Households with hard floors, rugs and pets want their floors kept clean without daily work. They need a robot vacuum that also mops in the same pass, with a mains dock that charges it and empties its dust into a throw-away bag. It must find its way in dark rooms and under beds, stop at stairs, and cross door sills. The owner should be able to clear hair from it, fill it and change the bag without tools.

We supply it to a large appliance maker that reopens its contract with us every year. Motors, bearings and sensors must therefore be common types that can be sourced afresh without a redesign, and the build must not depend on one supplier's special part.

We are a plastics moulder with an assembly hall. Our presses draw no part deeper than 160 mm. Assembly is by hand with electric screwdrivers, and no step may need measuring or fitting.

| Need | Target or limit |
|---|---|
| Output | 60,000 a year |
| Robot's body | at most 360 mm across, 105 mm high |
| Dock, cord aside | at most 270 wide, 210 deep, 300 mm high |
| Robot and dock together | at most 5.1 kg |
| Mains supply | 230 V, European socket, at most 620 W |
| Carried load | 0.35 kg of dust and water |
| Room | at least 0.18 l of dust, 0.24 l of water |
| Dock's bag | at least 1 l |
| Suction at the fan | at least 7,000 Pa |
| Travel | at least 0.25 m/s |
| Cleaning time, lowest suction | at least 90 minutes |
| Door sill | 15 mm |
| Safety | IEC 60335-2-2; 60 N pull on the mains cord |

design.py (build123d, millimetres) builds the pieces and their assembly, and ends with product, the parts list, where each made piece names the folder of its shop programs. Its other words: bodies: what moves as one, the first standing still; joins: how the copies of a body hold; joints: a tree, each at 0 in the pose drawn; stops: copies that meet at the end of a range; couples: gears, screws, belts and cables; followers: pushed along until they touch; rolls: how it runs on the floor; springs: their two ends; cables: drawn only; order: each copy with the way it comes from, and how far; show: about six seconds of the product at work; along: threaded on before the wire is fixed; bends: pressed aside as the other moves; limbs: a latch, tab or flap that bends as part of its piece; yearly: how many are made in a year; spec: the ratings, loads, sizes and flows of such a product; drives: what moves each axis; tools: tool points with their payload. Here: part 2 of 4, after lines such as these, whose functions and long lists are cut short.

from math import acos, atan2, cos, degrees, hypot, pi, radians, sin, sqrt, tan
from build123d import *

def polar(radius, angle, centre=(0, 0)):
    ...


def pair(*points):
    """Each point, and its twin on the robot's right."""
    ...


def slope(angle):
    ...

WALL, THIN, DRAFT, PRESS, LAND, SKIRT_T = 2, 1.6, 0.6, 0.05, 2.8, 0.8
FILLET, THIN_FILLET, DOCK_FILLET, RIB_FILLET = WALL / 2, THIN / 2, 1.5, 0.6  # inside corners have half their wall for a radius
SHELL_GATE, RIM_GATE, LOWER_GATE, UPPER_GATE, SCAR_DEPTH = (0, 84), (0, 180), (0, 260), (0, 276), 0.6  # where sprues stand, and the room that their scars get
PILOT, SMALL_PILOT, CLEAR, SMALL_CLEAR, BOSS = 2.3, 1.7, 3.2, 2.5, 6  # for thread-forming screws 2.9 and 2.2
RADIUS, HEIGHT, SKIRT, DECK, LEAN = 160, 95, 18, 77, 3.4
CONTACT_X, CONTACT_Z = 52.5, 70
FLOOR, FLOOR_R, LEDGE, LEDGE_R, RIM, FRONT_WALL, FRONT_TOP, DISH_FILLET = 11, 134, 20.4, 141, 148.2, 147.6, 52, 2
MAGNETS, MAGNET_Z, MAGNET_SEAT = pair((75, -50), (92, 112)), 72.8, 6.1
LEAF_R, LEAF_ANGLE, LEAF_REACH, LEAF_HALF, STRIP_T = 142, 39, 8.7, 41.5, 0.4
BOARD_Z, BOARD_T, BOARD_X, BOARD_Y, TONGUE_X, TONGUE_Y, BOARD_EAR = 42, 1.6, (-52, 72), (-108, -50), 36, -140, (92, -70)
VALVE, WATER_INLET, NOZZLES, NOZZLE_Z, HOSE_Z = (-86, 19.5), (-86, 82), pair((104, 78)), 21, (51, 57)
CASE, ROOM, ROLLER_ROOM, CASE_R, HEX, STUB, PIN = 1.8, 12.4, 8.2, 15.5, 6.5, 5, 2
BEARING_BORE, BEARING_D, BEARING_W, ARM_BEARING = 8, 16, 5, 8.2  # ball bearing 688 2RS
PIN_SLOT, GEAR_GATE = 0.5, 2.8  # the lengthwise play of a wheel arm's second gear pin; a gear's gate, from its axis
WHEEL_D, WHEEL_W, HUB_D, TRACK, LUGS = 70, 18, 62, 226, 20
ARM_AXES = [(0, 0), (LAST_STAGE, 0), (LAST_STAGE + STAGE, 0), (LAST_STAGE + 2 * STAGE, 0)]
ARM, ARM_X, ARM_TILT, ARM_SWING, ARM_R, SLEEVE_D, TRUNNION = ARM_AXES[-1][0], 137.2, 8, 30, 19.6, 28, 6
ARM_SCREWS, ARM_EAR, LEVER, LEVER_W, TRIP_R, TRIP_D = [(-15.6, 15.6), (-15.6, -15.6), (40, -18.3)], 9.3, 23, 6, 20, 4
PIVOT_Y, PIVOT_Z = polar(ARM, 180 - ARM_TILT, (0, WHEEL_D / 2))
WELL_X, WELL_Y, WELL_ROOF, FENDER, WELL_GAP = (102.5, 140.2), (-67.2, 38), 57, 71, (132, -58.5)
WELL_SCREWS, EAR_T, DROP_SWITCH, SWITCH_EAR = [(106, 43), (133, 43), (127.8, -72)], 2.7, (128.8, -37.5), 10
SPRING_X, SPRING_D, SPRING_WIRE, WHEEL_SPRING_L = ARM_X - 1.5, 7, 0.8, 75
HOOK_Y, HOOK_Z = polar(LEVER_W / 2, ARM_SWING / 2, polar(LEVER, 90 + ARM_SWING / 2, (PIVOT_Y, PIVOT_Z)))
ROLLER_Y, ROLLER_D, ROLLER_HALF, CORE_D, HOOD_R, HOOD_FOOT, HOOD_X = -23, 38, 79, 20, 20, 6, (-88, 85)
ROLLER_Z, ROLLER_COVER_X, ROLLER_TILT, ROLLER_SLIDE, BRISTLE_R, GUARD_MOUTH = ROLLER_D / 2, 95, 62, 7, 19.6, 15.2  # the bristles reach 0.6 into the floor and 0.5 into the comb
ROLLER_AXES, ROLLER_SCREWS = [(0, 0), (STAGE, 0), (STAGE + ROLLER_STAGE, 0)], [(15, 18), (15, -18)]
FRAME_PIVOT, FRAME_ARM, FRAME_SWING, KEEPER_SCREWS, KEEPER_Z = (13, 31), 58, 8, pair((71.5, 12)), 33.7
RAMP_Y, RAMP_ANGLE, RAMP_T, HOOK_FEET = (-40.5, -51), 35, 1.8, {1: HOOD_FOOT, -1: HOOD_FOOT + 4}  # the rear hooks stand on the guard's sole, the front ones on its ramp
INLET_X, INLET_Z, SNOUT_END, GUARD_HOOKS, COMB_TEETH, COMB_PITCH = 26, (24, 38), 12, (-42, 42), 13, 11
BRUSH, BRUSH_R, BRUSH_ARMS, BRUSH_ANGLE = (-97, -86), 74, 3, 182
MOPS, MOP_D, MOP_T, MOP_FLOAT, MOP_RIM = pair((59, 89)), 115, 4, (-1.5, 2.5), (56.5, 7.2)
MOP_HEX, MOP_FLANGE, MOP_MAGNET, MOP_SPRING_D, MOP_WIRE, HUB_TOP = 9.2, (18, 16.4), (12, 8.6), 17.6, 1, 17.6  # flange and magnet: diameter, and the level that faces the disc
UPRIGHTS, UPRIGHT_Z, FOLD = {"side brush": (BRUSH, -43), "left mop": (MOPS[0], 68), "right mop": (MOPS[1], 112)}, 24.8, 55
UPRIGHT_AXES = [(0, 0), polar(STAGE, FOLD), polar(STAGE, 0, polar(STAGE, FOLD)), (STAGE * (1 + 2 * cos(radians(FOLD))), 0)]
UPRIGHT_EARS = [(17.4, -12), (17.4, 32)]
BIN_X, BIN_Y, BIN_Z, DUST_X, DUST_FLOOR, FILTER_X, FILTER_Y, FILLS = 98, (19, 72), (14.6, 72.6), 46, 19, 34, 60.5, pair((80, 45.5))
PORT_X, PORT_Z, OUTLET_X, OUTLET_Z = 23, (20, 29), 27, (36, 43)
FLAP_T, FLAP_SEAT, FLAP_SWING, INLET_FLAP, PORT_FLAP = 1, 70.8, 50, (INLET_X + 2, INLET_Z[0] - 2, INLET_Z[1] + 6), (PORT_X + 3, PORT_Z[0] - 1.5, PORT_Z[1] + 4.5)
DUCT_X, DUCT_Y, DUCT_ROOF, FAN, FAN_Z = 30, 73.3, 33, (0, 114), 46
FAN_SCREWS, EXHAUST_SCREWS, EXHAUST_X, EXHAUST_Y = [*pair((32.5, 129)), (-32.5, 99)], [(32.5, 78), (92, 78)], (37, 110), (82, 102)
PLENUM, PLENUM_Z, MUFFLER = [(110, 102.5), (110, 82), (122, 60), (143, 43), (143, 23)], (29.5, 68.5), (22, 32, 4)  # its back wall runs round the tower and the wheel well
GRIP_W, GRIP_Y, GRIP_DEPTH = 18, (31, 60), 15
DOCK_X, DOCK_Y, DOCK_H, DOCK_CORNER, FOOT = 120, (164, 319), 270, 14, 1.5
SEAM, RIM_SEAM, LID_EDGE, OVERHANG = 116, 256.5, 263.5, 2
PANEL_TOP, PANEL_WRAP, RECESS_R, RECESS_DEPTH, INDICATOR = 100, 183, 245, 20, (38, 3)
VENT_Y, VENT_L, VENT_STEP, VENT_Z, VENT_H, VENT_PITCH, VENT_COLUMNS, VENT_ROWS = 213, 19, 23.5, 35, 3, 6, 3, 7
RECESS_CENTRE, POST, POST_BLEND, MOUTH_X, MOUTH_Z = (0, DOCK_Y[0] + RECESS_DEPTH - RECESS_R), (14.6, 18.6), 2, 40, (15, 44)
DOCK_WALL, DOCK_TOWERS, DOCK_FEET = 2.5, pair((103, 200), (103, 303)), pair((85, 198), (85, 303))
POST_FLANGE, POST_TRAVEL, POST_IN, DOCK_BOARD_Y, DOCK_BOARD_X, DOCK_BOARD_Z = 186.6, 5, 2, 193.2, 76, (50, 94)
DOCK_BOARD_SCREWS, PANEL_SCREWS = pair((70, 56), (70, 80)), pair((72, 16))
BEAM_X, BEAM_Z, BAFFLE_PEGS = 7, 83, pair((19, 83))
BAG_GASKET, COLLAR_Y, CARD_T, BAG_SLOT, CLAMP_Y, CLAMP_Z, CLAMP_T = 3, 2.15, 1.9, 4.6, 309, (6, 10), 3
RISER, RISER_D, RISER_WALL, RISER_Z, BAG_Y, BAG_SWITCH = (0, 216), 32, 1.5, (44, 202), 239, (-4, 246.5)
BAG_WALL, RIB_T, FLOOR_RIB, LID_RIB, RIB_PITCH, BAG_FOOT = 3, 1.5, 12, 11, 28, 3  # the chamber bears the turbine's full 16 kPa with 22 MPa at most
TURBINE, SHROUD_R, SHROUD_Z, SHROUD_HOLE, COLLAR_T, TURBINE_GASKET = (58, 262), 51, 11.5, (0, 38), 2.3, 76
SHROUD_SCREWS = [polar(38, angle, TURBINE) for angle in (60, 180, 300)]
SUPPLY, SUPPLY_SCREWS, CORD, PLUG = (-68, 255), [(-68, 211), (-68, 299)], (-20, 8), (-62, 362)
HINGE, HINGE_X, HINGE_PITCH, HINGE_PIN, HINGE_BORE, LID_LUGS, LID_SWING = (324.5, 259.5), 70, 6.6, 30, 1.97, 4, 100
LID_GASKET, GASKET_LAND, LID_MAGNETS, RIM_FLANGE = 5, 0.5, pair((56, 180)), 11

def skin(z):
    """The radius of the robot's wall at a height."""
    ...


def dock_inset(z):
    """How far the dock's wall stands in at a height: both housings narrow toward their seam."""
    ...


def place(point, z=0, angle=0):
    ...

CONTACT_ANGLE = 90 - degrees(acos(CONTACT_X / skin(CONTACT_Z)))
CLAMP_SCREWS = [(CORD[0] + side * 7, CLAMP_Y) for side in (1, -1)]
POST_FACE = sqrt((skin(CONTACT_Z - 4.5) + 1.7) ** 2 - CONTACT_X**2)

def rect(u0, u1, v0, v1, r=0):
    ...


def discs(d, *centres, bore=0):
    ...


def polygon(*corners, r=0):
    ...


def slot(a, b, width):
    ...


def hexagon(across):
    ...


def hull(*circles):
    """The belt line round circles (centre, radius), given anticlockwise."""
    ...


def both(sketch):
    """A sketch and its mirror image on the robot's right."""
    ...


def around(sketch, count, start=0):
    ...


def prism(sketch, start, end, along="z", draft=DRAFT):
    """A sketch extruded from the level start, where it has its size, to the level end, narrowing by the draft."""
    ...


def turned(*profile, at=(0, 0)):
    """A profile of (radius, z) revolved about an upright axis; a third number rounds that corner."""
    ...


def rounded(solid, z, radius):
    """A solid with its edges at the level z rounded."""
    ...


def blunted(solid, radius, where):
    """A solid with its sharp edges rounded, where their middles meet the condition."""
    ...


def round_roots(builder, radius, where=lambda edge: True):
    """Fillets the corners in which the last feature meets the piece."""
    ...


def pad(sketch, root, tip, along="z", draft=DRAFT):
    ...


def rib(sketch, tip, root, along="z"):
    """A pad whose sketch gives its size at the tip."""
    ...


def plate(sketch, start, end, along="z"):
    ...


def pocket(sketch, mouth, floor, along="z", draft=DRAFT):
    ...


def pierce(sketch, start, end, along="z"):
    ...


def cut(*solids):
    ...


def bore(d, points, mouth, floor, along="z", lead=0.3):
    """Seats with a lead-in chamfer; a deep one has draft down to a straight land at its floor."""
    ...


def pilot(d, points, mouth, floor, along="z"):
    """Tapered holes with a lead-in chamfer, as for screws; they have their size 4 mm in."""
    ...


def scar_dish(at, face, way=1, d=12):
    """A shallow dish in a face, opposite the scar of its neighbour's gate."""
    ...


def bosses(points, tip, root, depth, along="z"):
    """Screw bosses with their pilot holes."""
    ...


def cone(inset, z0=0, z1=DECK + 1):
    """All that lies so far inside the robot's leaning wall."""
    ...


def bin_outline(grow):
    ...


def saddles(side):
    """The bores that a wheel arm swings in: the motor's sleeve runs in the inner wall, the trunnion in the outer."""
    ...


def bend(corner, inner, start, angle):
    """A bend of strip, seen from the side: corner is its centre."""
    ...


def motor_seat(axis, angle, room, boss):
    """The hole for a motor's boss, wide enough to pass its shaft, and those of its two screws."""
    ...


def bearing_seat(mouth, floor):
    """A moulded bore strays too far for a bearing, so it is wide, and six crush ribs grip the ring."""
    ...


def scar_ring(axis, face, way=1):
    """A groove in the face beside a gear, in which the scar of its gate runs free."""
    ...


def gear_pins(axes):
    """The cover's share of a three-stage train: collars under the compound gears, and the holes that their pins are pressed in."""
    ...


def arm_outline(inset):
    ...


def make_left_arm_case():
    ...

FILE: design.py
def make_left_arm_cover():
    with BuildPart() as cover:
        plate(arm_outline(0) + discs(7.6, *ARM_SCREWS), -CASE, 0)
        pad(discs(4.8, *ARM_SCREWS), 0, ARM_EAR - CASE)
        pilot(SMALL_PILOT, ARM_SCREWS, ARM_EAR - CASE, -CASE)
        gear_pins(ARM_AXES)
        plate(discs(8), 0, 0.3)  # thrust face for the wheel's gear
        bore(STUB + 0.15, [(0, 0)], 0.3, -CASE)
        plate(discs(TRUNNION, ARM_AXES[3]), -CASE - 2.8, -CASE)
        plate(discs(TRUNNION + 3, ARM_AXES[3]), -CASE - 0.9, -CASE)  # its shoulder keeps the cover 0.5 off the well at the least
        pierce(discs(2.6, ARM_AXES[3]), -3, 0)
    return cover.part


def mirrored(part, plane):
    with BuildPart() as twin:
        add(part)
        mirror(about=plane, mode=Mode.REPLACE)
    return twin.part


def make_right_arm_case():
    return mirrored(make_left_arm_case(), Plane.XZ)


def make_right_arm_cover():
    return mirrored(make_left_arm_cover(), Plane.XZ)


def make_wheel_hub():
    r, half = HUB_D / 2, WHEEL_W / 2
    with BuildPart() as hub:
        add(turned((0, -half - 2), (5.2, -half - 2), (5.4, -1, FILLET), (r - 2.2, -1, FILLET), (r - 2, -half), (r - 0.15, -half), (r, 0), (r - 0.15, half), (r - 2, half), (r - 2.2, 1, FILLET), (0, 1)))
        pad(around(rect(4.5, r - 1, -0.7, 0.7), 6, 30), -0.5, -half + 2)
        bore(8.1, [(0, 0)], -half - 2, -half - 1.5, lead=0.2)
        pocket(hexagon(HEX + 0.2), -half - 1.7, -1)
        pierce(discs(CLEAR), -1, 1)
    return hub.part


def make_tyre():
    r, half = HUB_D / 2, WHEEL_W / 2
    with BuildPart() as tyre:
        add(turned((r - 0.15, -half), (WHEEL_D / 2 - 0.2, -half), (WHEEL_D / 2, 0), (WHEEL_D / 2 - 0.2, half), (r - 0.15, half), (r, 0)))
        for side in (1, -1):
            pocket(around(rect(WHEEL_D / 2 - 1.8, WHEEL_D, -2, 2), LUGS, (1 + side) * 90 / LUGS), side * half, 0)
    return tyre.part


def make_left_wheel_housing():
    (x0, x1), (y0, y1), roof = WELL_X, WELL_Y, WELL_ROOF + THIN
    lever_stop = PIVOT_Y + (roof - PIVOT_Z) * slope(ARM_SWING / 2) + LEVER_W / 2 / cos(radians(ARM_SWING / 2))
    anchor = HOOK_Y + WHEEL_SPRING_L
    with BuildPart() as housing:
        pad(polygon((x0 - WALL, y0 - THIN), (WELL_GAP[0], y0 - THIN), WELL_GAP, (x1 + THIN, WELL_GAP[1]), (x1 + THIN, y1 + WALL), (x0 - WALL, y1 + WALL)), PIVOT_Z, roof)
        add(rounded(prism(rect(x0 - WALL, 125, -y1 - WALL, y1 + WALL), PIVOT_Z, FENDER + THIN), FENDER + THIN, FILLET + THIN))
        round_roots(housing, THIN_FILLET, Plane.XY)
        pad(Sketch() + [slot((x, y), (x, y - 6 if y > 0 else y + 6), 8) for x, y in WELL_SCREWS], PIVOT_Z, PIVOT_Z + EAR_T)
        for plan, ceiling in ((rect(x0, x1, y0, y1), WELL_ROOF), (rect(x0, 123.2, -y1, y1), FENDER)):
            cut(rounded(prism(plan, PIVOT_Z, ceiling), ceiling, THIN_FILLET))
        pad(rect(x0 - WALL + 0.3, x0, y0, -y1), roof, roof + 4)  # a rib bridges the sleeve's saddle
        pierce(discs(CLEAR, *WELL_SCREWS), PIVOT_Z, PIVOT_Z + EAR_T)
        cut(*saddles(1))
        plate(rect(126, x1, 0.5, 2.5), WHEEL_D / 2 + ARM_R, WELL_ROOF + 0.5)  # the arm's upper stop
        pierce(rect(SPRING_X - 2, SPRING_X + 2, -60, lever_stop) + rect(126.4, SPRING_X, -60.5, -54.5), WELL_ROOF, roof)  # the slot's end is its lower stop
        pad(rect(SPRING_X - 1.5, SPRING_X + 1.5, anchor - 0.1, y1 + 1.5) + rect(SPRING_X - 1, x1 + 0.8, anchor + 5.5, anchor + 7.5), roof, HOOK_Z + 3)
        pocket(rect(SPRING_X - 3, SPRING_X + 3, anchor + 3, anchor + 4.6), HOOK_Z + 3, HOOK_Z - 0.5)  # the notch that the spring hooks into
        bosses([(DROP_SWITCH[0], DROP_SWITCH[1] + SWITCH_EAR)], roof + 6, roof, 6 + THIN)
    return housing.part


def make_right_wheel_housing():
    return mirrored(make_left_wheel_housing(), Plane.YZ)


def spring(d, wire, length):
    with BuildPart() as coil:
        plate(discs(d, bore=d - 2 * wire), 0, length)
    return coil.part


def make_wheel_spring():
    return spring(SPRING_D, SPRING_WIRE, WHEEL_SPRING_L)


# ---------------------------------------------------------------- upright gearboxes

def upright_outline(inset):
    """Round the folded train, with a bay for the inner screw."""
    output, second, first, motor = UPRIGHT_AXES
    bay = slot(UPRIGHT_EARS[0], (UPRIGHT_EARS[0][0], -40), 7 + 2 * inset)
    return hull((output, CASE_R - inset), (motor, CASE_R - 2 - inset), (first, CASE_R - inset), (second, CASE_R - inset)) - bay


def upright_flange():
    return upright_outline(0) + [slot(ear, (ear[0], 8), 8) for ear in UPRIGHT_EARS]


def make_gear_case():
    top = ROOM + CASE
    with BuildPart() as case:
        pad(upright_outline(0), 0, top)
        pad(upright_flange(), 0, CASE)
        cut(blunted(prism(upright_outline(1.6), 0, ROOM), THIN_FILLET, lambda at: at.Z > 1))
        pad(discs(8.4), ROOM + 1, 8.1)
        round_roots(case, THIN_FILLET)
        pad(discs(5, UPRIGHT_AXES[1]), ROOM, 8)
        scar_ring(UPRIGHT_AXES[1], 8)
        scar_ring(UPRIGHT_AXES[2], ROOM)
        bore(STUB + 0.15, [(0, 0)], 8.1, 10.2)  # its floor takes the thrust of mop or brush
        pocket(discs(5), top, 11.8)
        bore(PIN + 0.05, UPRIGHT_AXES[1:2], 8, top)
        bore(PIN + 0.05, UPRIGHT_AXES[2:3], ROOM, top)
        motor_seat(UPRIGHT_AXES[3], 90 - FOLD, ROOM, 6.5)
        pierce(discs(CLEAR, *UPRIGHT_EARS), 0, CASE)
    return case.part


def make_gear_cover():
    with BuildPart() as cover:
        plate(upright_flange() - discs(CLEAR, *UPRIGHT_EARS), -CASE, 0)
        pad(discs(20), -CASE / 2, -6.8)
        round_roots(cover, THIN_FILLET)
        gear_pins(UPRIGHT_AXES)
        bearing_seat(0, -BEARING_W - 0.2)
        pierce(discs(13.6), -6.8, 0)
    return cover.part


SHAFT_END = UPRIGHT_Z - 13.8  # of an upright gearbox


def hex_socket(top):
    pocket(hexagon(HEX + 0.15), top + 1.5, SHAFT_END)
    bore(HEX, [(0, 0)], top, top - 1, lead=0.7)


def make_brush_hub():
    """Its magnet hangs on the shaft's screw, as a mop's does, so a hand pulls it off."""
    top, foot = FLOOR - 0.8, MOP_MAGNET[1]
    with BuildPart() as hub:
        add(turned((0, foot), (10, foot), (10.6, 5.5), (12.5, 5.5), (12, top), (5.5, top), (5.3, HUB_TOP), (0, HUB_TOP)))
        plate(discs(MOP_MAGNET[0] + 2.3, bore=MOP_MAGNET[0] + 0.3), foot, foot - 1)  # it centres the magnet
        pad(around(rect(11, 32, -3.4, 3.4), BRUSH_ARMS), 5.5, top - 0.8)
        pierce(around(rect(14, 33, -2, 2), BRUSH_ARMS), 5.5, 8)  # grooves for the tufts
        hex_socket(HUB_TOP)
        pocket(around(discs(1.5, (GEAR_GATE, 0)), 6), SHAFT_END, SHAFT_END - 0.5)  # room for the scar on the shaft's end, whichever way it goes in
        pierce(discs(6.1), foot, SHAFT_END)  # room for the screw's head
    return hub.part


def make_tuft():
    with BuildPart() as tuft:
        with BuildSketch(Plane.XZ):
            with BuildLine():
                Spline((32, 8), (45, 3.6), (58, 1.8), (BRUSH_R, 1.6), tangents=((1, -0.2), (1, 0)))
                Spline((32, 5.7), (45, 1.5), (58, 0.1), (BRUSH_R, 0.1), tangents=((1, -0.2), (1, 0)))
                Polyline((32, 8), (14, 8), (14, 5.7), (32, 5.7))
                Line((BRUSH_R, 1.6), (BRUSH_R, 0.1))
            make_face()
        extrude(amount=8, both=True)
        add(prism(polygon((14, -2), (34, -2), (BRUSH_R, -5.5), (BRUSH_R, 5.5), (34, 2), (14, 2)), -1, 10, draft=0), mode=Mode.INTERSECT)
    return tuft.part


def make_mop_stem():
    """Its magnet hangs on the shaft's screw, and is the disc's lower stop."""
    (flange, seat), foot = MOP_FLANGE, MOP_MAGNET[1]
    with BuildPart() as stem:
        plate(discs(flange), seat, HUB_TOP)
        pad(hexagon(MOP_HEX), seat, foot)
        hex_socket(HUB_TOP)
        pierce(discs(6.1), foot, SHAFT_END)  # room for the screw's head
    return stem.part


def make_mop_disc():
    """It floats 4 on its stem's hexagon, and its rim is a ramp of 30 degrees that lifts it onto a sill."""
    (r, rim), top, flat = MOP_RIM, MOP_T + THIN, 51
    cup, shoulder, sleeve = MOP_MAGNET[0] / 2 + 0.3, MOP_MAGNET[1] - MOP_FLOAT[0], MOP_FLANGE[1] - MOP_FLOAT[1]
    with BuildPart() as disc:
        add(turned((cup + 0.07, MOP_T), (flat, MOP_T), (r, rim), (r - 0.1, 8), (r - 1.9, 8), (flat - 0.4, top), (cup + 1.3, top), (cup + 1.2, sleeve), (0, sleeve), (0, shoulder), (cup, shoulder)))
        pierce(discs(2 * flat - 2, bore=2 * flat - 20) - around(rect(0, r, -3, 3), 6), MOP_T, top)  # water drips through onto the pad
        plate(around(rect(MOP_SPRING_D / 2 + 0.6, r - 2, -0.6, 0.6), 6), top + 0.8, 8)
        plate(around(rect(MOP_SPRING_D / 2 + 0.6, flat + 1, -0.6, 0.6), 6), top, top + 0.8)
        pocket(hexagon(MOP_HEX + 0.25), sleeve, shoulder)
    return disc.part


MOP_SPRING_L = MOP_FLANGE[1] - MOP_T - THIN


def make_mop_spring():
    return spring(MOP_SPRING_D, MOP_WIRE, MOP_SPRING_L)


# ---------------------------------------------------------------- roller

ROLLER_FRAME = Plane((ROLLER_COVER_X, ROLLER_Y, ROLLER_Z), x_dir=(0, *polar(1, ROLLER_TILT)), z_dir=(-1, 0, 0)).location
HOOD_SCREWS = [tuple((ROLLER_FRAME * Pos(*point)).position)[1:] for point in ROLLER_SCREWS]
HOOD_FLARE = 0.3


def hood_section(grow):
    r = HOOD_R + grow
    return (discs(2 * r, (ROLLER_Y, ROLLER_Z)) & rect(-60, 20, ROLLER_Z, 60)) + polygon((ROLLER_Y - r - HOOD_FLARE, HOOD_FOOT), (ROLLER_Y + r + HOOD_FLARE, HOOD_FOOT), (ROLLER_Y + r, ROLLER_Z), (ROLLER_Y - r, ROLLER_Z))


def hood(grow):
    """Its idle end is open: with the guard off, the roller slides off its hexagon that way, and drops out."""
    return prism(hood_section(grow), -100, 100, "x", 0) & prism(rect(HOOD_X[0] - THIN + grow, HOOD_X[1] - THIN + grow - 0.3, -60, 20), HOOD_FOOT, 60)


def inlet_outline(grow):
    return rect(-INLET_X - grow, INLET_X + grow, INLET_Z[0] - grow, INLET_Z[1] + grow, 3 + grow)


def hook_places(near, far, half, side):
    """Rectangles at the guard's two rear (1) or front (-1) hooks, so far outside the hood."""
    r = HOOD_R + THIN + HOOD_FLARE
    return Sketch() + [rect(x - half, x + half, ROLLER_Y + side * (r + near), ROLLER_Y + side * (r + far)) for x in GUARD_HOOKS]


def ramp(y, above=0):
    """A point so far above the underside of the guard's ramp."""
    return y, HOOD_FOOT - WALL + (RAMP_Y[0] - y) * slope(RAMP_ANGLE) + above


def ramp_room():
    """What the ramp takes off the hood's front."""
    return prism(polygon(ramp(-30, RAMP_T), ramp(-60, RAMP_T), (-60, -10), (-30, -10)), -100, 100, "x", 0)


def make_roller_frame():
    (y, z), rear = FRAME_PIVOT, ROLLER_Y + HOOD_R
    arm = polygon((rear, HOOD_FOOT), (2, HOOD_FOOT), (2, FLOOR + WALL + 0.5), (5, FLOOR + WALL), (8, FLOOR + WALL), (y + 3, z - 5), (y + 3, z + 2), (y - 1, z + 2.3), (3, KEEPER_Z - 1.45), (rear - 6, KEEPER_Z - 2.7))
    with BuildPart() as frame:
        add(hood(THIN))
        plate(hood_section(THIN), HOOD_X[1] - 1.5, HOOD_X[1], "x")
        pad(inlet_outline(THIN + 0.3), ROLLER_Y + 5, SNOUT_END, "y")
        for side in (1, -1):
            add(prism(arm, side * 50, side * 70, "x", 0) & prism(rect(side * FRAME_ARM, side * (FRAME_ARM + 3.3), -20, 20), HOOD_FOOT, 40))
            plate(discs(5, FRAME_PIVOT), side * (FRAME_ARM + 1), side * (FRAME_ARM + 7), "x")
        plate(discs(4.8, *HOOD_SCREWS), HOOD_X[1] - 9, HOOD_X[1], "x")
        for side, foot in HOOK_FEET.items():  # ledges for the guard's hooks
            pad(hook_places(-1, 0.8, 5, side), HOOD_FOOT, foot + 9)
        cut(ramp_room())
        cut(blunted(hood(0), RIB_FILLET, lambda at: at.X > ROLLER_HALF and at.Z > HOOD_FOOT + 1))
        pad(Sketch() + [rect(x - 0.6, x + 0.6, ROLLER_Y - 5, ROLLER_Y + 1) for x in ((k - COMB_TEETH // 2) * COMB_PITCH for k in range(COMB_TEETH))], ROLLER_Z + HOOD_R + 0.6, ROLLER_Z + ROLLER_D / 2 + 0.1)  # hair comb
        pocket(inlet_outline(0), SNOUT_END, ROLLER_Y + 2, "y")
        pierce(discs(20.3, (ROLLER_Y, ROLLER_Z)), HOOD_X[1] - 3, HOOD_X[1], "x")
        pilot(SMALL_PILOT, HOOD_SCREWS, HOOD_X[1], HOOD_X[1] - 8, "x")
    return frame.part


def make_roller_guard():
    """Its ramp rises into the chassis, so a sill lifts the frame (the ramp would lock from 48 degrees). Four hooks with ramps both ways hold it; a pull of about 30 N at one edge takes it off."""
    r, (heel, nose) = HOOD_R + THIN + HOOD_FLARE, RAMP_Y
    rear, knee = ROLLER_Y + r + 3.5, heel - (WALL - RAMP_T) / slope(RAMP_ANGLE)
    with BuildPart() as guard:
        plate(polygon(ramp(heel), (rear, HOOD_FOOT - WALL), (rear, HOOD_FOOT), ramp(knee, RAMP_T), ramp(nose, RAMP_T), ramp(nose)), *HOOD_X, "x")
        pierce(rect(-ROLLER_HALF - 0.5, ROLLER_HALF + 0.5, ROLLER_Y - GUARD_MOUTH, ROLLER_Y + GUARD_MOUTH, 2), 0, HOOD_FOOT)
        pierce(rect(HOOD_X[0], HOOD_X[0] + 2, rear - 6.5, rear - 1.5) + rect(HOOD_X[0] + 1.8, HOOD_X[0] + 5, ROLLER_Y - 2.5, ROLLER_Y + 2.5), HOOD_FOOT, HOOD_FOOT - SCAR_DEPTH)  # room for the scars of frame and cap
        pad(rect(HOOD_X[0] + 0.1, HOOD_X[0] + 1.8, ROLLER_Y - 12, ROLLER_Y + 12), HOOD_FOOT, HOOD_FOOT + 5)  # it stands behind the cap
        for side, foot in HOOK_FEET.items():
            catch = foot + 9.05
            pierce(hook_places(-0.4, 0.9, 4.5, side), 0, foot)  # windows under the barbs
            hook = polygon(*((ROLLER_Y + side * (r + out), z) for out, z in ((0.9, foot - 0.9), (2.3, foot - 0.9), (2.1, catch + 2.9), (1.2, catch + 2.9), (0.2, catch + 0.8), (0.2, catch + 0.5), (1, catch - 0.3))))
            for x in GUARD_HOOKS:
                add(prism(hook, x - 5, x + 5, "x", 0) & prism(rect(x - 4, x + 4, -60, 20), 0, 30))
    return guard.part


def make_guard_lip():
    """A rubber strip behind the roller, 1 above the floor; the dirt is thrown against it."""
    with BuildPart() as lip:
        plate(rect(-ROLLER_HALF, ROLLER_HALF, ROLLER_Y + GUARD_MOUTH + 0.2, ROLLER_Y + GUARD_MOUTH + 6, 1), 0, 3)
    return lip.part


def make_pivot_keeper():
    with BuildPart() as keeper:
        plate(rect(FRAME_ARM - 1 - KEEPER_SCREWS[0][0], 4.5, 3 - KEEPER_SCREWS[0][1], 5, 1) - discs(CLEAR), -0.5, 0.5)
    return keeper.part


def make_sleeve():
    """A thin skirt on the frame's snout; the bin presses it back by 0.7 with about 6 N, and the frame still floats."""
    with BuildPart() as sleeve:
        for grow, mode in ((THIN + SKIRT_T, Mode.ADD), (THIN, Mode.SUBTRACT)):
            add(prism(inlet_outline(grow), SNOUT_END, SNOUT_END - 5, "y", 0) + prism(inlet_outline(grow), SNOUT_END, BIN_Y[0] + 0.9, "y", -8), mode=mode)
    return sleeve.part


def roller_outline(inset):
    return hull((ROLLER_AXES[0], CASE_R - inset), (ROLLER_AXES[2], CASE_R - inset))


def make_roller_case():
    top = ROLLER_ROOM + CASE
    with BuildPart() as case:
        pad(roller_outline(0) + discs(6.4, *ROLLER_SCREWS), 0, top)
        pad(discs(20), top, top + 5)
        cut(rounded(prism(roller_outline(1.6), 0, ROLLER_ROOM), ROLLER_ROOM, THIN_FILLET))
        bearing_seat(ROLLER_ROOM, ROLLER_ROOM + 0.2 + BEARING_W)
        pierce(discs(13.6), top, top + 5)
        bore(PIN + 0.05, ROLLER_AXES[1:2], ROLLER_ROOM, top)
        motor_seat(ROLLER_AXES[2], 90, ROLLER_ROOM, 10.1)
        pocket(discs(SMALL_CLEAR + 0.2, *ROLLER_SCREWS), 0, top)
    return case.part


def make_roller_cover():
    with BuildPart() as cover:
        plate(roller_outline(0) + discs(6.4, *ROLLER_SCREWS), -CASE, 0)
        plate((roller_outline(1.75) - roller_outline(2.8)) & rect(ROLLER_AXES[2][0] - 4, 60, -20, 20), 0, 1.5)  # locating rim
        plate(discs(5, ROLLER_AXES[1]), 0, 0.2)
        scar_ring(ROLLER_AXES[1], 0.2, -1)
        scar_ring(ROLLER_AXES[2], 0, -1)
        pierce(discs(PIN - PRESS, ROLLER_AXES[1]) + discs(SMALL_CLEAR, *ROLLER_SCREWS), -CASE, 1)
        pad(discs(9) & rect(-9, 1.5, -9, 9), 0, 3.5)  # thrust face for the output gear
        bore(STUB + 0.15, [(0, 0)], 3.5, -CASE)
    return cover.part


GROOVE_FLOOR, BLADE_T, BRISTLE_T = 6.5, 1.5, 2.4


def core_section():
    """Six grooves round a hexagonal bore: blades and bristle strips take turns."""
    return discs(CORE_D) - hexagon(HEX + 0.15) - around(rect(GROOVE_FLOOR, CORE_D, -BLADE_T / 2, BLADE_T / 2), 3) - around(rect(GROOVE_FLOOR, CORE_D, -BRISTLE_T / 2, BRISTLE_T / 2), 3, 60)


def make_roller_core():
    with BuildPart() as core:
        plate(core_section(), -ROLLER_HALF, ROLLER_HALF)
    return core.part


def make_roller_blade():
    with BuildPart() as blade:
        plate(rect(-ROLLER_HALF + 1, ROLLER_HALF - 1, GROOVE_FLOOR, ROLLER_D / 2 - 0.5, 1), 0, BLADE_T)
    return blade.part


def make_bristle_strip():
    count, pitch = 26, 6
    with BuildPart() as strip:
        tufts = [polygon((x - 1.4, CORE_D / 2), (x + 1.4, CORE_D / 2), (x + 2.5, BRISTLE_R), (x - 2.5, BRISTLE_R)) for x in ((k - (count - 1) / 2) * pitch for k in range(count))]
        plate(rect(-ROLLER_HALF + 1, ROLLER_HALF - 1, GROOVE_FLOOR, CORE_D / 2) + tufts, 0, BRISTLE_T)
    return strip.part


def make_roller_stub():
    with BuildPart() as stub:
        plate(discs(CORE_D + 2), 0, 1.5)
        pad(hexagon(HEX + 0.2), 0, -8)
        add(turned((0, 1.5), (STUB / 2, 1.5), (STUB / 2, 6.2), (STUB / 2 - 0.4, 6.6), (0, 6.6)))
        pocket(discs(2.4), -8, 5)
    return stub.part


def make_roller_cap():
    """The idle end's bearing; it fills the hood's section, and the guard holds it in."""
    outer = HOOD_X[0] + THIN + 0.45
    with BuildPart() as cap:
        plate(hood_section(-0.15), outer, outer + WALL, "x")
        cut(ramp_room())
        pad(discs(9, (ROLLER_Y, ROLLER_Z)), outer + 1, -ROLLER_HALF - 1.8, "x")
        bore(STUB + 0.15, [(ROLLER_Y, ROLLER_Z)], -ROLLER_HALF - 1.8, outer, "x")
    return cap.part


# ---------------------------------------------------------------- bin, tank and air ducts

def bin_wall(z, side):
    """Where the bin's front (0) or rear (1) face lies at a height."""
    return BIN_Y[side] + (1 - 2 * side) * (z - BIN_Z[0]) * slope(DRAFT)


def dust_outline(grow):
    return rect(-DUST_X - grow, DUST_X + grow, bin_wall(BIN_Z[1], 0) + 1.3 - grow, bin_wall(BIN_Z[1], 1) - 1.3 + grow, max(3 + grow, 0.5))


def dust_room():
    return rounded(prism(dust_outline(0), BIN_Z[1], DUST_FLOOR), DUST_FLOOR, THIN_FILLET)


def tank_room():
    """Two wings, and the channel between them under the dust room."""
    (low, top), under = BIN_Z, DUST_FLOOR - THIN
    room = prism(bin_outline(-THIN), low, top - THIN) - rounded(prism(rect(-DUST_X - THIN, DUST_X + THIN, 0, 90), top - 1, under), under, THIN_FILLET + THIN)
    return blunted(room - grip(1, THIN) - grip(-1, THIN), THIN_FILLET, lambda at: at.Z > low + 1)


def grip(side, grow):
    """A scoop beside the dust room: thumb and fingers go down into the pair, and pinch the room between them."""
    near, top = DUST_X + THIN + 0.2, BIN_Z[1]
    profile = [(near - 5, top + 1), (near - 5, top - GRIP_DEPTH - grow), (near + GRIP_W / 2 + grow / 2, top - GRIP_DEPTH - grow), (near + GRIP_W + 5, top - 1 - 1.4 * grow), (near + GRIP_W + 5, top + 1)]
    plan = rect(side * (near - grow), side * (near + GRIP_W + grow), GRIP_Y[0] - grow, GRIP_Y[1] + grow, 3 + grow)
    scoop = prism(plan, top - grow / 2, top - GRIP_DEPTH - 3) & prism(polygon(*((side * x, z) for x, z in profile)), 0, 90, "y", 0)
    return blunted(scoop, THIN_FILLET + grow, lambda at: at.Z < top - 2)


def make_bin():
    """Dust falls into the middle, 0.21 l; water fills both wings and the channel under the dust, 0.27 l."""
    low, top = BIN_Z
    with BuildPart() as box:
        pad(bin_outline(0), low, top)
        cut(tank_room())
        cut(grip(1, 0), grip(-1, 0), dust_room())
        rib(both(rect(FILTER_X, FILTER_X + 1.1, FILTER_Y - 1.1, BIN_Y[1] - 1.5) + rect(FILTER_X - 2.5, FILTER_X + 1, FILTER_Y - 1.1, FILTER_Y)), top - 5, DUST_FLOOR - 0.5)  # the filter's guides
        round_roots(box, RIB_FILLET, lambda edge: edge.length > 20 and abs(edge.center().X) > FILTER_X + 1)
        rib(both(rect(FILTER_X - 4, FILTER_X + 0.5, 65, 66.2)), DUCT_ROOF, DUST_FLOOR - 0.5)  # and its seats
        pierce(rect(-PORT_FLAP[0] - 0.4, PORT_FLAP[0] + 0.4, PORT_FLAP[1] - 0.4, PORT_FLAP[2] + 0.4, 2.4), FLAP_SEAT, BIN_Y[1] + 1, "y")
        pierce(inlet_outline(0), BIN_Y[0] - 1, BIN_Y[0] + 4, "y")
        pierce(rect(-PORT_X, PORT_X, *PORT_Z, 2) + rect(-OUTLET_X, OUTLET_X, *OUTLET_Z, 2) + discs(6, VALVE), BIN_Y[1] + 1, BIN_Y[1] - 4, "y")
        bore(14, FILLS, top, top - THIN)  # each wing lets its own air out
    return box.part


def make_tank_bottom():
    with BuildPart() as bottom:
        plate(bin_outline(0), BIN_Z[0] - THIN, BIN_Z[0])
        chamfer(bottom.edges().group_by(Axis.Z)[0], THIN / 2)  # it leads the bin past the seals
        plate(bin_outline(-THIN - 0.1) - bin_outline(-THIN - 1.3), BIN_Z[0], BIN_Z[0] + 1.2)  # the step that locates it for welding
    return bottom.part


def make_bin_lid():
    top = BIN_Z[1]
    with BuildPart() as lid:
        plate(dust_outline(1.2) + rect(-8, 8, BIN_Y[0] + 0.7, 30) + rect(0, DUST_X + 9, GRIP_Y[1] - 6, GRIP_Y[1] + 4, 2), top, top + THIN)
        pad(dust_outline(-2.2) - dust_outline(-3.5), top + THIN / 2, top - 4)
        round_roots(lid, RIB_FILLET, lambda edge: dust_outline(-3).is_inside(tuple(edge @ 0.5)[:2]))
    return lid.part


def make_bin_lid_gasket():
    """Squeezed by 27% between the lid's rim and the bin, it seals the lid and holds it."""
    with BuildPart() as gasket:
        plate(dust_outline(0.8) - dust_outline(-2.2), -3, 0)
    return gasket.part


def make_fill_plug():
    with BuildPart() as plug:
        add(turned((0, 1.5), (10, 1.5), (10, 0), (7.1, 0), (7.1, -THIN), (7.6, -2.2), (6.5, -4.5), (5, -4.5), (5, 0), (0, 0)))
        plate(slot((0, 0), (0, 14), 8), 0, 1.5)
        pierce(discs(0.6), 0, 1.5)  # air follows the water that the pump takes
    return plug.part


def flap(half, low, high):
    """Rubber of 70 Shore A, glued along its top edge; the air bends it open."""
    with BuildPart() as sheet:
        plate(rect(-half, half, low, high, 2), 0, FLAP_T)
    return sheet.part


def make_inlet_flap():
    return flap(*INLET_FLAP)


def make_discharge_flap():
    return flap(*PORT_FLAP)


def duct_ears():
    return discs(8, *FAN_SCREWS, EXHAUST_SCREWS[0])

def make_tunnel_roof():
    with BuildPart() as roof:
        plate((rect(-DUCT_X, DUCT_X, DUCT_Y, RADIUS) & discs(2 * (skin(DUCT_ROOF + THIN) - WALL - 0.2))) + duct_ears(), DUCT_ROOF, DUCT_ROOF + THIN)
        pierce(discs(CLEAR, *FAN_SCREWS, EXHAUST_SCREWS[0]), DUCT_ROOF, DUCT_ROOF + THIN)
    return roof.part


def make_fan_seat():
    """It leads the air from the bin's filter to the fan's eye."""
    foot, screws = DUCT_ROOF + THIN, FAN_SCREWS + EXHAUST_SCREWS[:1]
    with BuildPart() as seat:
        pad(rect(-DUCT_X, DUCT_X, DUCT_Y, FAN[1] + 24), foot, OUTLET_Z[1] + THIN)
        pad(discs(7, *screws), foot, FAN_Z)
        # edges that the fan's and the bin's gaskets lie against
        plate(discs(46.4, FAN, bore=44.4), OUTLET_Z[1] + THIN, OUTLET_Z[1] + THIN + 0.8)
        x, y = DUCT_X, DUCT_Y
        pad(both(polygon((x + 1.2, y - 1), (x + 2.4, y - 1), (x + 2.4, y + 1.7), (x - 0.6, y + 1.7), (x - 0.6, y + 0.2), (x + 1.2, y + 0.2))), foot, OUTLET_Z[1])
        cut(blunted(prism(rect(-DUCT_X + THIN, DUCT_X - THIN, DUCT_Y - 2, FAN[1] + 24 - THIN), foot, OUTLET_Z[1]), THIN_FILLET, lambda at: at.Z > foot + 1))
        pierce(discs(30, FAN), OUTLET_Z[1], FAN_Z)
        pocket(discs(CLEAR + 0.2, *screws), FAN_Z, foot)
    return seat.part


def make_fan_gasket():
    with BuildPart() as gasket:
        plate(discs(44, bore=30), 0, 2)
    return gasket.part


def make_bin_gasket():
    with BuildPart() as gasket:
        plate(rect(-DUCT_X - 1, DUCT_X + 1, FLOOR + WALL, OUTLET_Z[1] + 3.2, 2), 0, 2)
        pierce(rect(-OUTLET_X, OUTLET_X, 16.5, DUCT_ROOF - 0.3, 1) + rect(-OUTLET_X, OUTLET_X, *OUTLET_Z, 1), 0, 2)
    return gasket.part


EXHAUST_Z = (FAN_Z, FAN_Z + 19)


def exhaust_bore(grow=0):
    return rect(EXHAUST_Y[0] + 1.4 - grow, EXHAUST_Y[1] - 1.4 + grow, EXHAUST_Z[0] + 1.2 - grow, EXHAUST_Z[1] - 1.2 + grow, 2 + grow)


def plenum_plan(inset):
    """All that lies so far outboard of the plenum's back wall."""
    with BuildSketch() as plan:
        add(polygon((PLENUM[0][0], PLENUM[0][1] + 2 * inset), *PLENUM[1:-1], (PLENUM[-1][0], PLENUM[-1][1] - 2 * inset), (170, PLENUM[-1][1] - 2 * inset), (170, PLENUM[0][1] + 2 * inset)))
        if inset:
            offset(amount=-inset, kind=Kind.INTERSECTION)
    return plan.sketch


def plenum_room():
    low, high = PLENUM_Z
    section = rect(PLENUM[-1][1] + THIN + 0.4, PLENUM[0][1] - THIN, low + THIN + 0.4, high - THIN - 0.4)
    return blunted(prism(plenum_plan(THIN), low, high, draft=0) & prism(section, EXHAUST_X[1], 165, "x", -DRAFT), THIN_FILLET, lambda at: at.X < RADIUS)


def make_exhaust_duct():
    """It widens into a plenum that lies against the shell round the left grille, so all the air leaves by that grille."""
    with BuildPart() as duct:
        for end in PLENUM_Z:
            pad(plenum_plan(0), FAN_Z, end)
        add(cone(WALL + 0.3), mode=Mode.INTERSECT)
        pad(rect(EXHAUST_X[0], EXHAUST_X[1] + 1, *EXHAUST_Y), *EXHAUST_Z)
        plate(slot(EXHAUST_SCREWS[0], (42, EXHAUST_SCREWS[0][1]), 7) + rect(38, 45.5, EXHAUST_SCREWS[0][1], 83) + slot(EXHAUST_SCREWS[1], (EXHAUST_SCREWS[1][0], 83), 7), FAN_Z, FAN_Z + WALL)
        cut(plenum_room())
        pocket(exhaust_bore(), EXHAUST_X[1] + 3, EXHAUST_X[0], "x")
        pierce(discs(CLEAR, *EXHAUST_SCREWS), FAN_Z, FAN_Z + WALL)
    return duct.part


def make_muffler():
    """It lines the plenum's back wall; the air passes beside it."""
    wide, high, thick = MUFFLER
    with BuildPart() as foam:
        plate(rect(-wide / 2, wide / 2, -high / 2, high / 2, 2), 0, thick)
    return foam.part


# ---------------------------------------------------------------- dock

def dock_plan(inset):
    return rect(-DOCK_X + inset, DOCK_X - inset, DOCK_Y[0] + inset, DOCK_Y[1] - inset, DOCK_CORNER - inset)


def lower_block(inset, top=SEAM):
    return prism(dock_plan(inset), FOOT, top)


def panel_block(inset, top=SEAM, flare=1):
    """The same, its flanks narrowing toward the front for the panel's draft."""
    corners = [(DOCK_X - inset + (y - PANEL_WRAP - 1) * slope(flare), y) for y in (DOCK_Y[0] + inset, 230)]
    return prism(polygon(*corners, *((-x, y) for x, y in corners[::-1]), r=DOCK_CORNER - inset), FOOT, top)


def panel_reach(grow):
    """What the dark panel takes of the lower housing, seen from the side."""
    with BuildSketch() as side:
        add(polygon((150, -5), (PANEL_WRAP + grow + 1, -5), (PANEL_WRAP + grow, PANEL_TOP + grow - 0.2), (150, PANEL_TOP + grow + 0.2)))
        fillet(side.vertices().group_by(Axis.Y)[1], 7 + grow)
    return prism(side.sketch, -130, 130, "x", 0)


def recess(grow):
    """The hollow that the robot backs into, under a sloping brow."""
    r = RECESS_R + grow
    return turned((0, -5), (r, -5), (r, 84 + grow / 2), (r - 30, 103 + grow), (0, 103 + grow), at=RECESS_CENTRE)


def make_dock_base():
    top, deck = FOOT + DOCK_WALL, SEAM - DOCK_WALL
    with BuildPart() as base:
        plate(dock_plan(DOCK_WALL + 0.3) - discs(2 * (RECESS_R + DOCK_WALL + 0.3), RECESS_CENTRE), FOOT, top)
        rib(discs(12.6, *DOCK_TOWERS), deck, top - 1)
        round_roots(base, FILLET)
        pocket(discs(11.2, *DOCK_TOWERS), FOOT, deck - WALL)
        pierce(discs(CLEAR, *DOCK_TOWERS), deck - WALL, deck)
        bosses(SHROUD_SCREWS + SUPPLY_SCREWS, SHROUD_Z, top, 8.5)
        # lugs for the panel's screws, and the saddle under the elbow
        for x, z in PANEL_SCREWS:
            pad(rect(x - 8, x + 8, PANEL_WRAP + 3, PANEL_WRAP + 5.2), top, z + 5)
            pad(rect(x - 8, x - 6.4, PANEL_WRAP + 4, PANEL_WRAP + 14) + rect(x + 6.4, x + 8, PANEL_WRAP + 4, PANEL_WRAP + 14), top, z)
            pierce(hull(((x, z), CLEAR / 2), ((x, z + 10), CLEAR / 2 + 0.2)), PANEL_WRAP + 2, PANEL_WRAP + 6, "y")
        pad(rect(-14, 14, RISER[1] - 1, RISER[1] + 1), top, MOUTH_Z[0] + WALL + 0.5)
        # the saddle and bosses of the cord's clamp
        pad(rect(CLAMP_SCREWS[1][0], CLAMP_SCREWS[0][0], CLAMP_Y - 1, CLAMP_Y + 1), top, CLAMP_Z[0])
        bosses(CLAMP_SCREWS, CLAMP_Z[1], top, 7.4)
    return base.part


def make_cord_clamp():
    # it squeezes the 5 mm cord to 4 on the saddle, and takes the pull off the supply's terminals
    with BuildPart() as clamp:
        plate(slot(*CLAMP_SCREWS, 7) - discs(CLEAR, *CLAMP_SCREWS), CLAMP_Z[1], CLAMP_Z[1] + CLAMP_T)
    return clamp.part


def vent_rows():
    return [VENT_Z + row * VENT_PITCH for row in range(VENT_ROWS)]


def cord_notch():
    return prism(hull(((CORD[0], -4), 5.8), (CORD, 5)), DOCK_Y[1] - 5, DOCK_Y[1] + 1, "y", 0)


def indicator_plan(front, grow):
    """The strip, its tail, and the cross bar that keeps it in."""
    half = INDICATOR[0] / 2 + grow
    return rect(-half, half, front, DOCK_Y[0] + 7 + grow) + rect(-2 - grow, 2 + grow, front, DOCK_BOARD_Y - 1 + grow) + rect(-7 - grow, 7 + grow, 176 - grow, 179 + grow)


def make_lower_housing():
    deck = SEAM - DOCK_WALL
    with BuildPart() as housing:
        add(lower_block(0))
        chamfer(housing.edges().group_by(Axis.Z)[-1], 0.4)
        cut(rounded(lower_block(DOCK_WALL, deck), deck, DOCK_FILLET))
        cut(panel_reach(0.15))
        # ribs that the exhaust filter lies against, with its front and its top edge
        rib(rect(DOCK_X - 5.5, DOCK_X - 2.4, VENT_Y - 5.8, VENT_Y - 4.6), 60, deck + 0.5)
        rib(Sketch() + [rect(DOCK_X - 5.5, DOCK_X - 2.4, y, y + 1.2) for y in (225, 265)], VENT_Z + VENT_ROWS * VENT_PITCH + 0.3, deck + 0.5)
        # vents, whose lines run on round the rear corners as grooves
        vents = Sketch([rect(y, y + VENT_L, z - VENT_H / 2, z + VENT_H / 2, 0.6).face() for z in vent_rows() for y in (VENT_Y + k * VENT_STEP for k in range(VENT_COLUMNS))])
        grooves = Sketch([rect(VENT_Y + VENT_COLUMNS * VENT_STEP - 2, DOCK_Y[1] + 5, z - 1, z + 1).face() for z in vent_rows()])
        for side in (1, -1):
            pierce(vents, side * (DOCK_X + 1), side * (DOCK_X - 5), "x")
            cut(prism(grooves, side * (DOCK_X + 1), side * (DOCK_X - DOCK_CORNER + 4), "x", 0) - lower_block(0.6))
        pierce(indicator_plan(160, 0.1) + rect(-2.1, 2.1, DOCK_BOARD_Y - 2, DOCK_BOARD_Y - 1 + SCAR_DEPTH), SEAM - INDICATOR[1], SEAM)
        # the deck's openings, the bag switch's boss and the cord's notch
        pierce(discs(CLEAR, *DOCK_TOWERS) + discs(RISER_D + 0.6, RISER) + discs(TURBINE_GASKET + 1, TURBINE) + discs(4, BAG_SWITCH), deck, SEAM)
        bosses([(BAG_SWITCH[0], BAG_SWITCH[1] + SWITCH_EAR)], deck - 6, deck, 7)
        cut(cord_notch())
        scar_dish(UPPER_GATE, SEAM, -1)
    return housing.part


def make_indicator():
    """The dark strip at the seam; its tail fetches the light from the board."""
    low = SEAM - INDICATOR[1]
    with BuildPart() as strip:
        plate(indicator_plan(DOCK_Y[0] + dock_inset(SEAM), 0), low, SEAM)
        pad(rect(-2, 2, DOCK_BOARD_Y - 4.5, DOCK_BOARD_Y - 1), low, DOCK_BOARD_Z[1] - 1)
    return strip.part


def dock_ribs(count, inset):
    """Ribs from front to back."""
    return Sketch() + [rect(x - RIB_T / 2, x + RIB_T / 2, DOCK_Y[0] + inset, DOCK_Y[1] - inset) for x in ((k - (count - 1) / 2) * RIB_PITCH for k in range(count))]


def make_upper_housing():
    floor, inset = SEAM + DOCK_WALL, dock_inset(RIM_SEAM)
    with BuildPart() as housing:
        pad(dock_plan(inset), RIM_SEAM, SEAM)
        chamfer(housing.edges().group_by(Axis.Z)[0] + housing.edges().group_by(Axis.Z)[-1], 0.4)
        cut(rounded(prism(dock_plan(inset + BAG_WALL), RIM_SEAM, floor), floor, DOCK_FILLET))
        # the bag's chamber: closed screw bosses, ribs that stiffen the floor and carry the bag, rings round the filter and the riser
        rib(discs(BOSS, *DOCK_TOWERS), floor + 9, floor)
        pilot(PILOT, DOCK_TOWERS, SEAM, floor + 7.5)
        for outline in (dock_ribs(6, BAG_WALL - 0.4), discs(70.4, TURBINE), discs(RISER_D + 3.6, RISER)):
            pad(outline, floor, floor + FLOOR_RIB)
        pocket(discs(67.4, TURBINE), floor + FLOOR_RIB, floor)
        bore(RISER_D + 0.1, [RISER], floor + FLOOR_RIB, SEAM)
        pierce(discs(46, TURBINE) - [rect(x - 1.2, x + 1.2, 200, 320) for x in (TURBINE[0] + 8 * k for k in range(-2, 3))], SEAM, floor)
        pierce(discs(2.4, BAG_SWITCH), SEAM, floor)
        scar_dish(LOWER_GATE, SEAM)
    return housing.part


def hinge_places(count):
    """So many leaves, 3 wide, at each of the two hinges."""
    return [(x - 1.5, x + 1.5) for side in (1, -1) for x in (side * HINGE_X + (k - (count - 1) / 2) * HINGE_PITCH for k in range(count))]


def make_dock_rim():
    inset, (y, z) = dock_inset(RIM_SEAM), HINGE
    back, gap = DOCK_Y[1] - inset + 0.02, y - DOCK_Y[1] - OVERHANG  # from the hinge to the lid's rear face
    stop = [polar(along, 90 - LID_SWING, polar(gap, 180 - LID_SWING, HINGE)) for along in (6, 9)]
    knuckle = polygon((DOCK_Y[1] - 1, RIM_SEAM), (back, RIM_SEAM), (back + 12 * slope(DRAFT), RIM_SEAM - 12), (back + 1.5, RIM_SEAM - 12), (stop[1][0], RIM_SEAM), stop[1], stop[0], (y + 1, z + 2.8), (DOCK_Y[1] - 1, z + 2.8))
    with BuildPart() as rim:
        pad(dock_plan(inset - 1.1), LID_EDGE, RIM_SEAM, draft=9)
        for near, far in hinge_places(LID_LUGS + 1):  # knuckles, whose tails stop the open lid
            add(prism(knuckle, near - 1, far + 1, "x", 0) & prism(rect(near, far, DOCK_Y[1] - 2, y + 15), LID_EDGE, RIM_SEAM - 13))
        pocket(dock_plan(inset + BAG_WALL + 1.2), RIM_SEAM, LID_EDGE - WALL)
        pad(dock_plan(inset + BAG_WALL + 0.1) - dock_plan(inset + BAG_WALL + 1.2), RIM_SEAM, RIM_SEAM - 2.5)
        pierce(dock_plan(RIM_FLANGE), LID_EDGE - WALL, LID_EDGE)
        pad(Sketch() + [slot((x, y), (x, y - 5), 9) for x, y in LID_MAGNETS], LID_EDGE, LID_EDGE - 3.2)  # ears for the magnets
        pad(slot(RIM_GATE, (RIM_GATE[0], RIM_GATE[1] - 7), 9), LID_EDGE, LID_EDGE - WALL)  # a tab that keeps the sprue's scar off the gasket's seat
        pierce(discs(MAGNET_SEAT, *LID_MAGNETS), LID_EDGE - 2, LID_EDGE)
        pierce(discs(HINGE_BORE, HINGE), -DOCK_X, DOCK_X, "x")
    return rim.part


def gasket_band():
    return dock_plan(4) - dock_plan(10)


def make_dock_lid():
    under = DOCK_H - DOCK_WALL
    with BuildPart() as lid:
        pad(dock_plan(-OVERHANG), LID_EDGE, DOCK_H, draft=1)
        fillet(lid.edges().group_by(Axis.Z)[-1], 0.8)
        pocket(dock_plan(0.2), LID_EDGE, under, draft=1)
        # ribs against the suction, whose ends prop the rim and whose edges keep the bag down; cups for the magnets; the hinge's lugs
        reach = DOCK_X - RIM_FLANGE - 0.6
        plate(dock_plan(2.8) - dock_plan(10), under - GASKET_LAND, under)
        plate(dock_plan(2.8) - dock_plan(3.9), under - GASKET_LAND - 1, under)  # the edge that the gasket lies against
        pad(dock_ribs(8, RIM_FLANGE + 0.6) + [rect(-reach, reach, y - RIB_T / 2, y + RIB_T / 2) for y in (215, 268)], under, under - LID_RIB)
        pad(discs(8.5, *LID_MAGNETS), under, LID_EDGE)
        pierce(discs(MAGNET_SEAT, *LID_MAGNETS), LID_EDGE, LID_EDGE + 2)
        pocket(discs(5, *LID_MAGNETS), LID_EDGE + 2, under)
        lug = hull((HINGE, 2.8), ((HINGE[0] - 1.5, DOCK_H - 4), 2.5)) + rect(DOCK_Y[1] + 1, HINGE[0] - 1.5, LID_EDGE, DOCK_H - 1.5)
        for near, far in hinge_places(LID_LUGS):
            plate(lug - discs(PIN + 0.2, HINGE), near, far, "x")
    return lid.part


def make_lid_gasket():
    """Soft foam: the magnets squeeze it by 30%, and a pull of 6 N opens the lid without tipping the dock."""
    with BuildPart() as gasket:
        plate(gasket_band(), 0, LID_GASKET)
    return gasket.part


def mouth_outline(inset):
    return rect(-MOUTH_X + inset, MOUTH_X - inset, MOUTH_Z[0] + inset, MOUTH_Z[1] - inset, 9 - inset)


def port_outline(grow):
    return rect(-DUCT_X + 1 - grow, DUCT_X - 1 + grow, LEDGE + WALL - grow, DUCT_ROOF + 1 + grow, 3 + grow)


def post_outline(grow, at=(0, 0)):
    return rect(at[0] - POST[0] / 2 - grow, at[0] + POST[0] / 2 + grow, at[1] - POST[1] / 2 - grow, at[1] + POST[1] / 2 + grow, 5 + grow)


MOUTH_R, LIP_T, LIP_FLARE, LIP_IN = RADIUS + 2.6, 1.1, 40, 0.25  # the mouth's face follows the robot, a seal away


def make_dock_panel():
    posts = pair((CONTACT_X, CONTACT_Z))
    with BuildPart() as panel:
        add((panel_block(0) & panel_reach(0)) - recess(0))
        add(panel_block(0, PANEL_TOP - 1) & (recess(DOCK_WALL) - recess(0)))
        # blends at the roots of the posts and the mouth
        for x, z in posts:
            angle = degrees(acos(x / (RECESS_R - POST_BLEND)))
            crest = polar(RECESS_R - POST_BLEND, angle, RECESS_CENTRE)
            add(prism(post_outline(0.9), 0, POST_BLEND + 1, "y", -45).moved(place(crest, z, angle - 90)))
        add(prism(mouth_outline(0.5), 178.5, 186, "y", -35) & recess(1))
        cut(panel_block(DOCK_WALL) - recess(DOCK_WALL))
        # the suction mouth
        add(prism(mouth_outline(0), DOCK_Y[0] + RECESS_DEPTH + 1, 150, "y") & recess(1) - prism(discs(2 * MOUTH_R), 0, 60, draft=0))
        cut(blunted(prism(mouth_outline(WALL), DOCK_BOARD_Y, 150, "y") - prism(discs(2 * (MOUTH_R + WALL)), 0, 60, draft=0), RIB_FILLET, lambda at: at.Y < RADIUS + 10))
        pierce(port_outline(LIP_T), 150, 170, "y")
        # guides for the posts, and screw bosses
        add(prism(Sketch() + [post_outline(1.8, at) for at in posts], POST_FLANGE, 170, "y", -DRAFT) - recess(1))
        pocket(Sketch() + [post_outline(0.2, at) for at in posts], POST_FLANGE, 170, "y")
        for points, tip, depth in ((DOCK_BOARD_SCREWS, DOCK_BOARD_Y, 16), (PANEL_SCREWS, PANEL_WRAP + 3, 10)):
            add(prism(discs(BOSS, *points), tip, 168, "y", -DRAFT) - recess(1))
            pilot(PILOT, points, tip, tip - depth, "y")
    return panel.part


def wrapped(outline, radius):
    """The edges of an outline, laid on an upright surface whose radius is a function of the height."""
    points = [[edge @ (k / 6) for k in range(7)] for edge in outline.wire().order_edges()]
    return [Edge.make_spline([Vector(p.X, sqrt(radius(p.Y) ** 2 - p.X**2), p.Y) for p in row]) for row in points]


def make_mouth_seal():
    """A collar in the mouth, and a flared lip of 40 Shore A, 0.85 thick. The robot backs on until it has bent the lip by 1, with about 1.5 N; the suction then draws the lip onto its wall."""
    back, face, tip = lambda z: MOUTH_R + WALL, lambda z: MOUTH_R, lambda z: skin(z) - LIP_IN
    flare = (MOUTH_R - tip(MOUTH_Z[0] + 6)) * slope(LIP_FLARE)
    rings = [wrapped(port_outline(grow), radius) for grow, radius in ((0, back), (0, face), (flare, tip), (flare + LIP_T, tip), (LIP_T, face), (LIP_T, back))]
    with BuildPart() as seal:
        add(Solid(Shell([Face.make_surface_from_curves(a, b) for near, far in zip(rings, rings[1:] + rings[:1]) for a, b in zip(near, far)])).fix())
    return seal.part


POST_TIP = Rot(0, 0, -CONTACT_ANGLE)  # its face is square to the robot's wall
STAPLE_HALF, STAPLE_W, STAPLE_LEG, STAPLE_R = 5.7, 7, 7, 2 * STRIP_T
STAPLE_FLAT = STAPLE_HALF - STAPLE_R - STRIP_T
STAPLE = POST_TIP * Location((0, -3 * STRIP_T, 0), (-90, 0, 0))


def staple_leg():
    """A leg from the bend on; it is skewed, so that it lies along the post."""
    half, root, skew = STAPLE_W / 2, STAPLE_R + STRIP_T, -STAPLE_LEG * slope(CONTACT_ANGLE)
    return [(-half, root), (half, root), (half + skew, root + STAPLE_LEG), (skew - half, root + STAPLE_LEG)]


def staple_slot():
    return rect(-0.9, 0.9, 1 - STAPLE_FLAT, STAPLE_FLAT - 1, 0.4)


def make_dock_contact():
    """Two upright strips on a staple, which is moulded into the post."""
    with BuildPart() as contact:
        plate(rect(-STAPLE_W / 2, STAPLE_W / 2, -STAPLE_FLAT, STAPLE_FLAT) - staple_slot(), 0, STRIP_T)
        for side in (1, -1):
            plate(bend((side * STAPLE_FLAT, STAPLE_R + STRIP_T), STAPLE_R, -90 if side > 0 else 180, 90), -STAPLE_W / 2, STAPLE_W / 2, "x")
            plate(polygon(*staple_leg()), side * (STAPLE_HALF - STRIP_T), side * STAPLE_HALF, "y")
    return contact.part


def make_post():
    face = lambda depth: prism(rect(-20, 20, -20, 20), depth, -20, "y", 0).moved(POST_TIP)
    back = POST_FLANGE + POST_IN - POST_FACE
    with BuildPart() as post:
        pad(post_outline(0), back, -10, "y")
        plate(post_outline(1.8), back, back + THIN, "y")
        cut(face(0))
        fillet(post.faces().sort_by(Axis.Y)[0].edges(), 0.8)
        add(prism(rect(-4.6, 4.6, -6.6, 6.6, 1.5), 0, -1, "y", 25).moved(POST_TIP))
        cut(prism(post_outline(-1.4), back + THIN, -10, "y") - face(1.8))
        add(prism(rect(-0.9, 0.9, -3.8, 3.8) + rect(-3.8, 3.8, -0.9, 0.9), 5, -10, "y", -DRAFT) - face(1))  # the spring's seat
        rib(rect(-0.5, 0.5, -2.6, 2.6) + rect(-2.6, 2.6, -0.5, 0.5), back, 4.5, "y")  # and its guide
        cut(make_dock_contact().moved(STAPLE))
    return post.part


POST_WIRE, POST_SPRING_L = 0.5, DOCK_BOARD_Y - POST_FACE - 5


def make_post_spring():
    return spring(SPRING_D, POST_WIRE, POST_SPRING_L)


def make_dock_board():
    with BuildPart() as board:
        plate(rect(-DOCK_BOARD_X, DOCK_BOARD_X, *DOCK_BOARD_Z, 2) - discs(CLEAR, *DOCK_BOARD_SCREWS, *BAFFLE_PEGS), 0, BOARD_T)
    return board.part


def make_beam_baffle():
    """Opaque cells over the three emitters. Each outer one lies behind the inner edge of its window, and so lights only its own side of the dock's axis; the middle one shines 7 degrees each way through a slit."""
    front, low, high = POST_FLANGE, BEAM_Z - 3.3, BEAM_Z + 3.3
    with BuildPart() as baffle:
        pad(rect(-17, 17, low - 1.4, high + 1.4, 1), DOCK_BOARD_Y, front, "y")
        pad(discs(5.4, *BAFFLE_PEGS), DOCK_BOARD_Y, DOCK_BOARD_Y - WALL, "y")
        plate(discs(CLEAR - 0.2, *BAFFLE_PEGS), DOCK_BOARD_Y, DOCK_BOARD_Y + BOARD_T, "y")
        pocket(rect(-2.8, 2.8, low, high) + both(rect(4, 15.6, low, high)), DOCK_BOARD_Y, front + 1.2, "y")
        pierce(rect(-0.5, 0.5, low + 0.3, high - 0.3) + both(rect(BEAM_X, 15.3, low + 0.3, high - 0.3)), front, front + 1.2, "y")
    return baffle.part


ELBOW_NOSE = 176


def elbow_body(inset):
    """A funnel from the mouth's width to the riser's."""
    r = RISER_D / 2 + WALL - inset
    plan = hull(((-MOUTH_X + 3 + inset, 192), 2), ((-MOUTH_X + 2 + inset, 150), 2), ((MOUTH_X - 2 - inset, 150), 2), ((MOUTH_X - 3 - inset, 192), 2), (RISER, r))
    return prism(mouth_outline(WALL + 0.2 + inset), ELBOW_NOSE, 245, "y") & prism(plan, 0, 60, draft=0)


def make_elbow():
    with BuildPart() as elbow:
        add(elbow_body(0))
        pad(discs(RISER_D + 3.6, RISER), MOUTH_Z[1] - 6, RISER_Z[0] + 10)
        cut(blunted(elbow_body(THIN), THIN_FILLET, lambda at: at.Y > ELBOW_NOSE + 1))
        bore(RISER_D + 0.1, [RISER], RISER_Z[0] + 10, RISER_Z[0], lead=0.5)
        pierce(discs(RISER_D - 2 * RISER_WALL, RISER), MOUTH_Z[1] - 8, RISER_Z[0])
    return elbow.part


def make_riser():
    """It only plugs into the elbow, and lifts off with the upper housing."""
    with BuildPart() as tube:
        plate(discs(RISER_D, bore=RISER_D - 2 * RISER_WALL), 0, RISER_Z[1] - RISER_Z[0])
    return tube.part


HOLDER_Z, BAG_INLET = (RISER_Z[1] - 10, 246), rect(-9, 9, 208, 238, 4)


def holder_room():
    return rounded(prism(discs(RISER_D - 0.6, RISER), RISER_Z[1], HOLDER_Z[1] - WALL), HOLDER_Z[1] - WALL, FILLET)
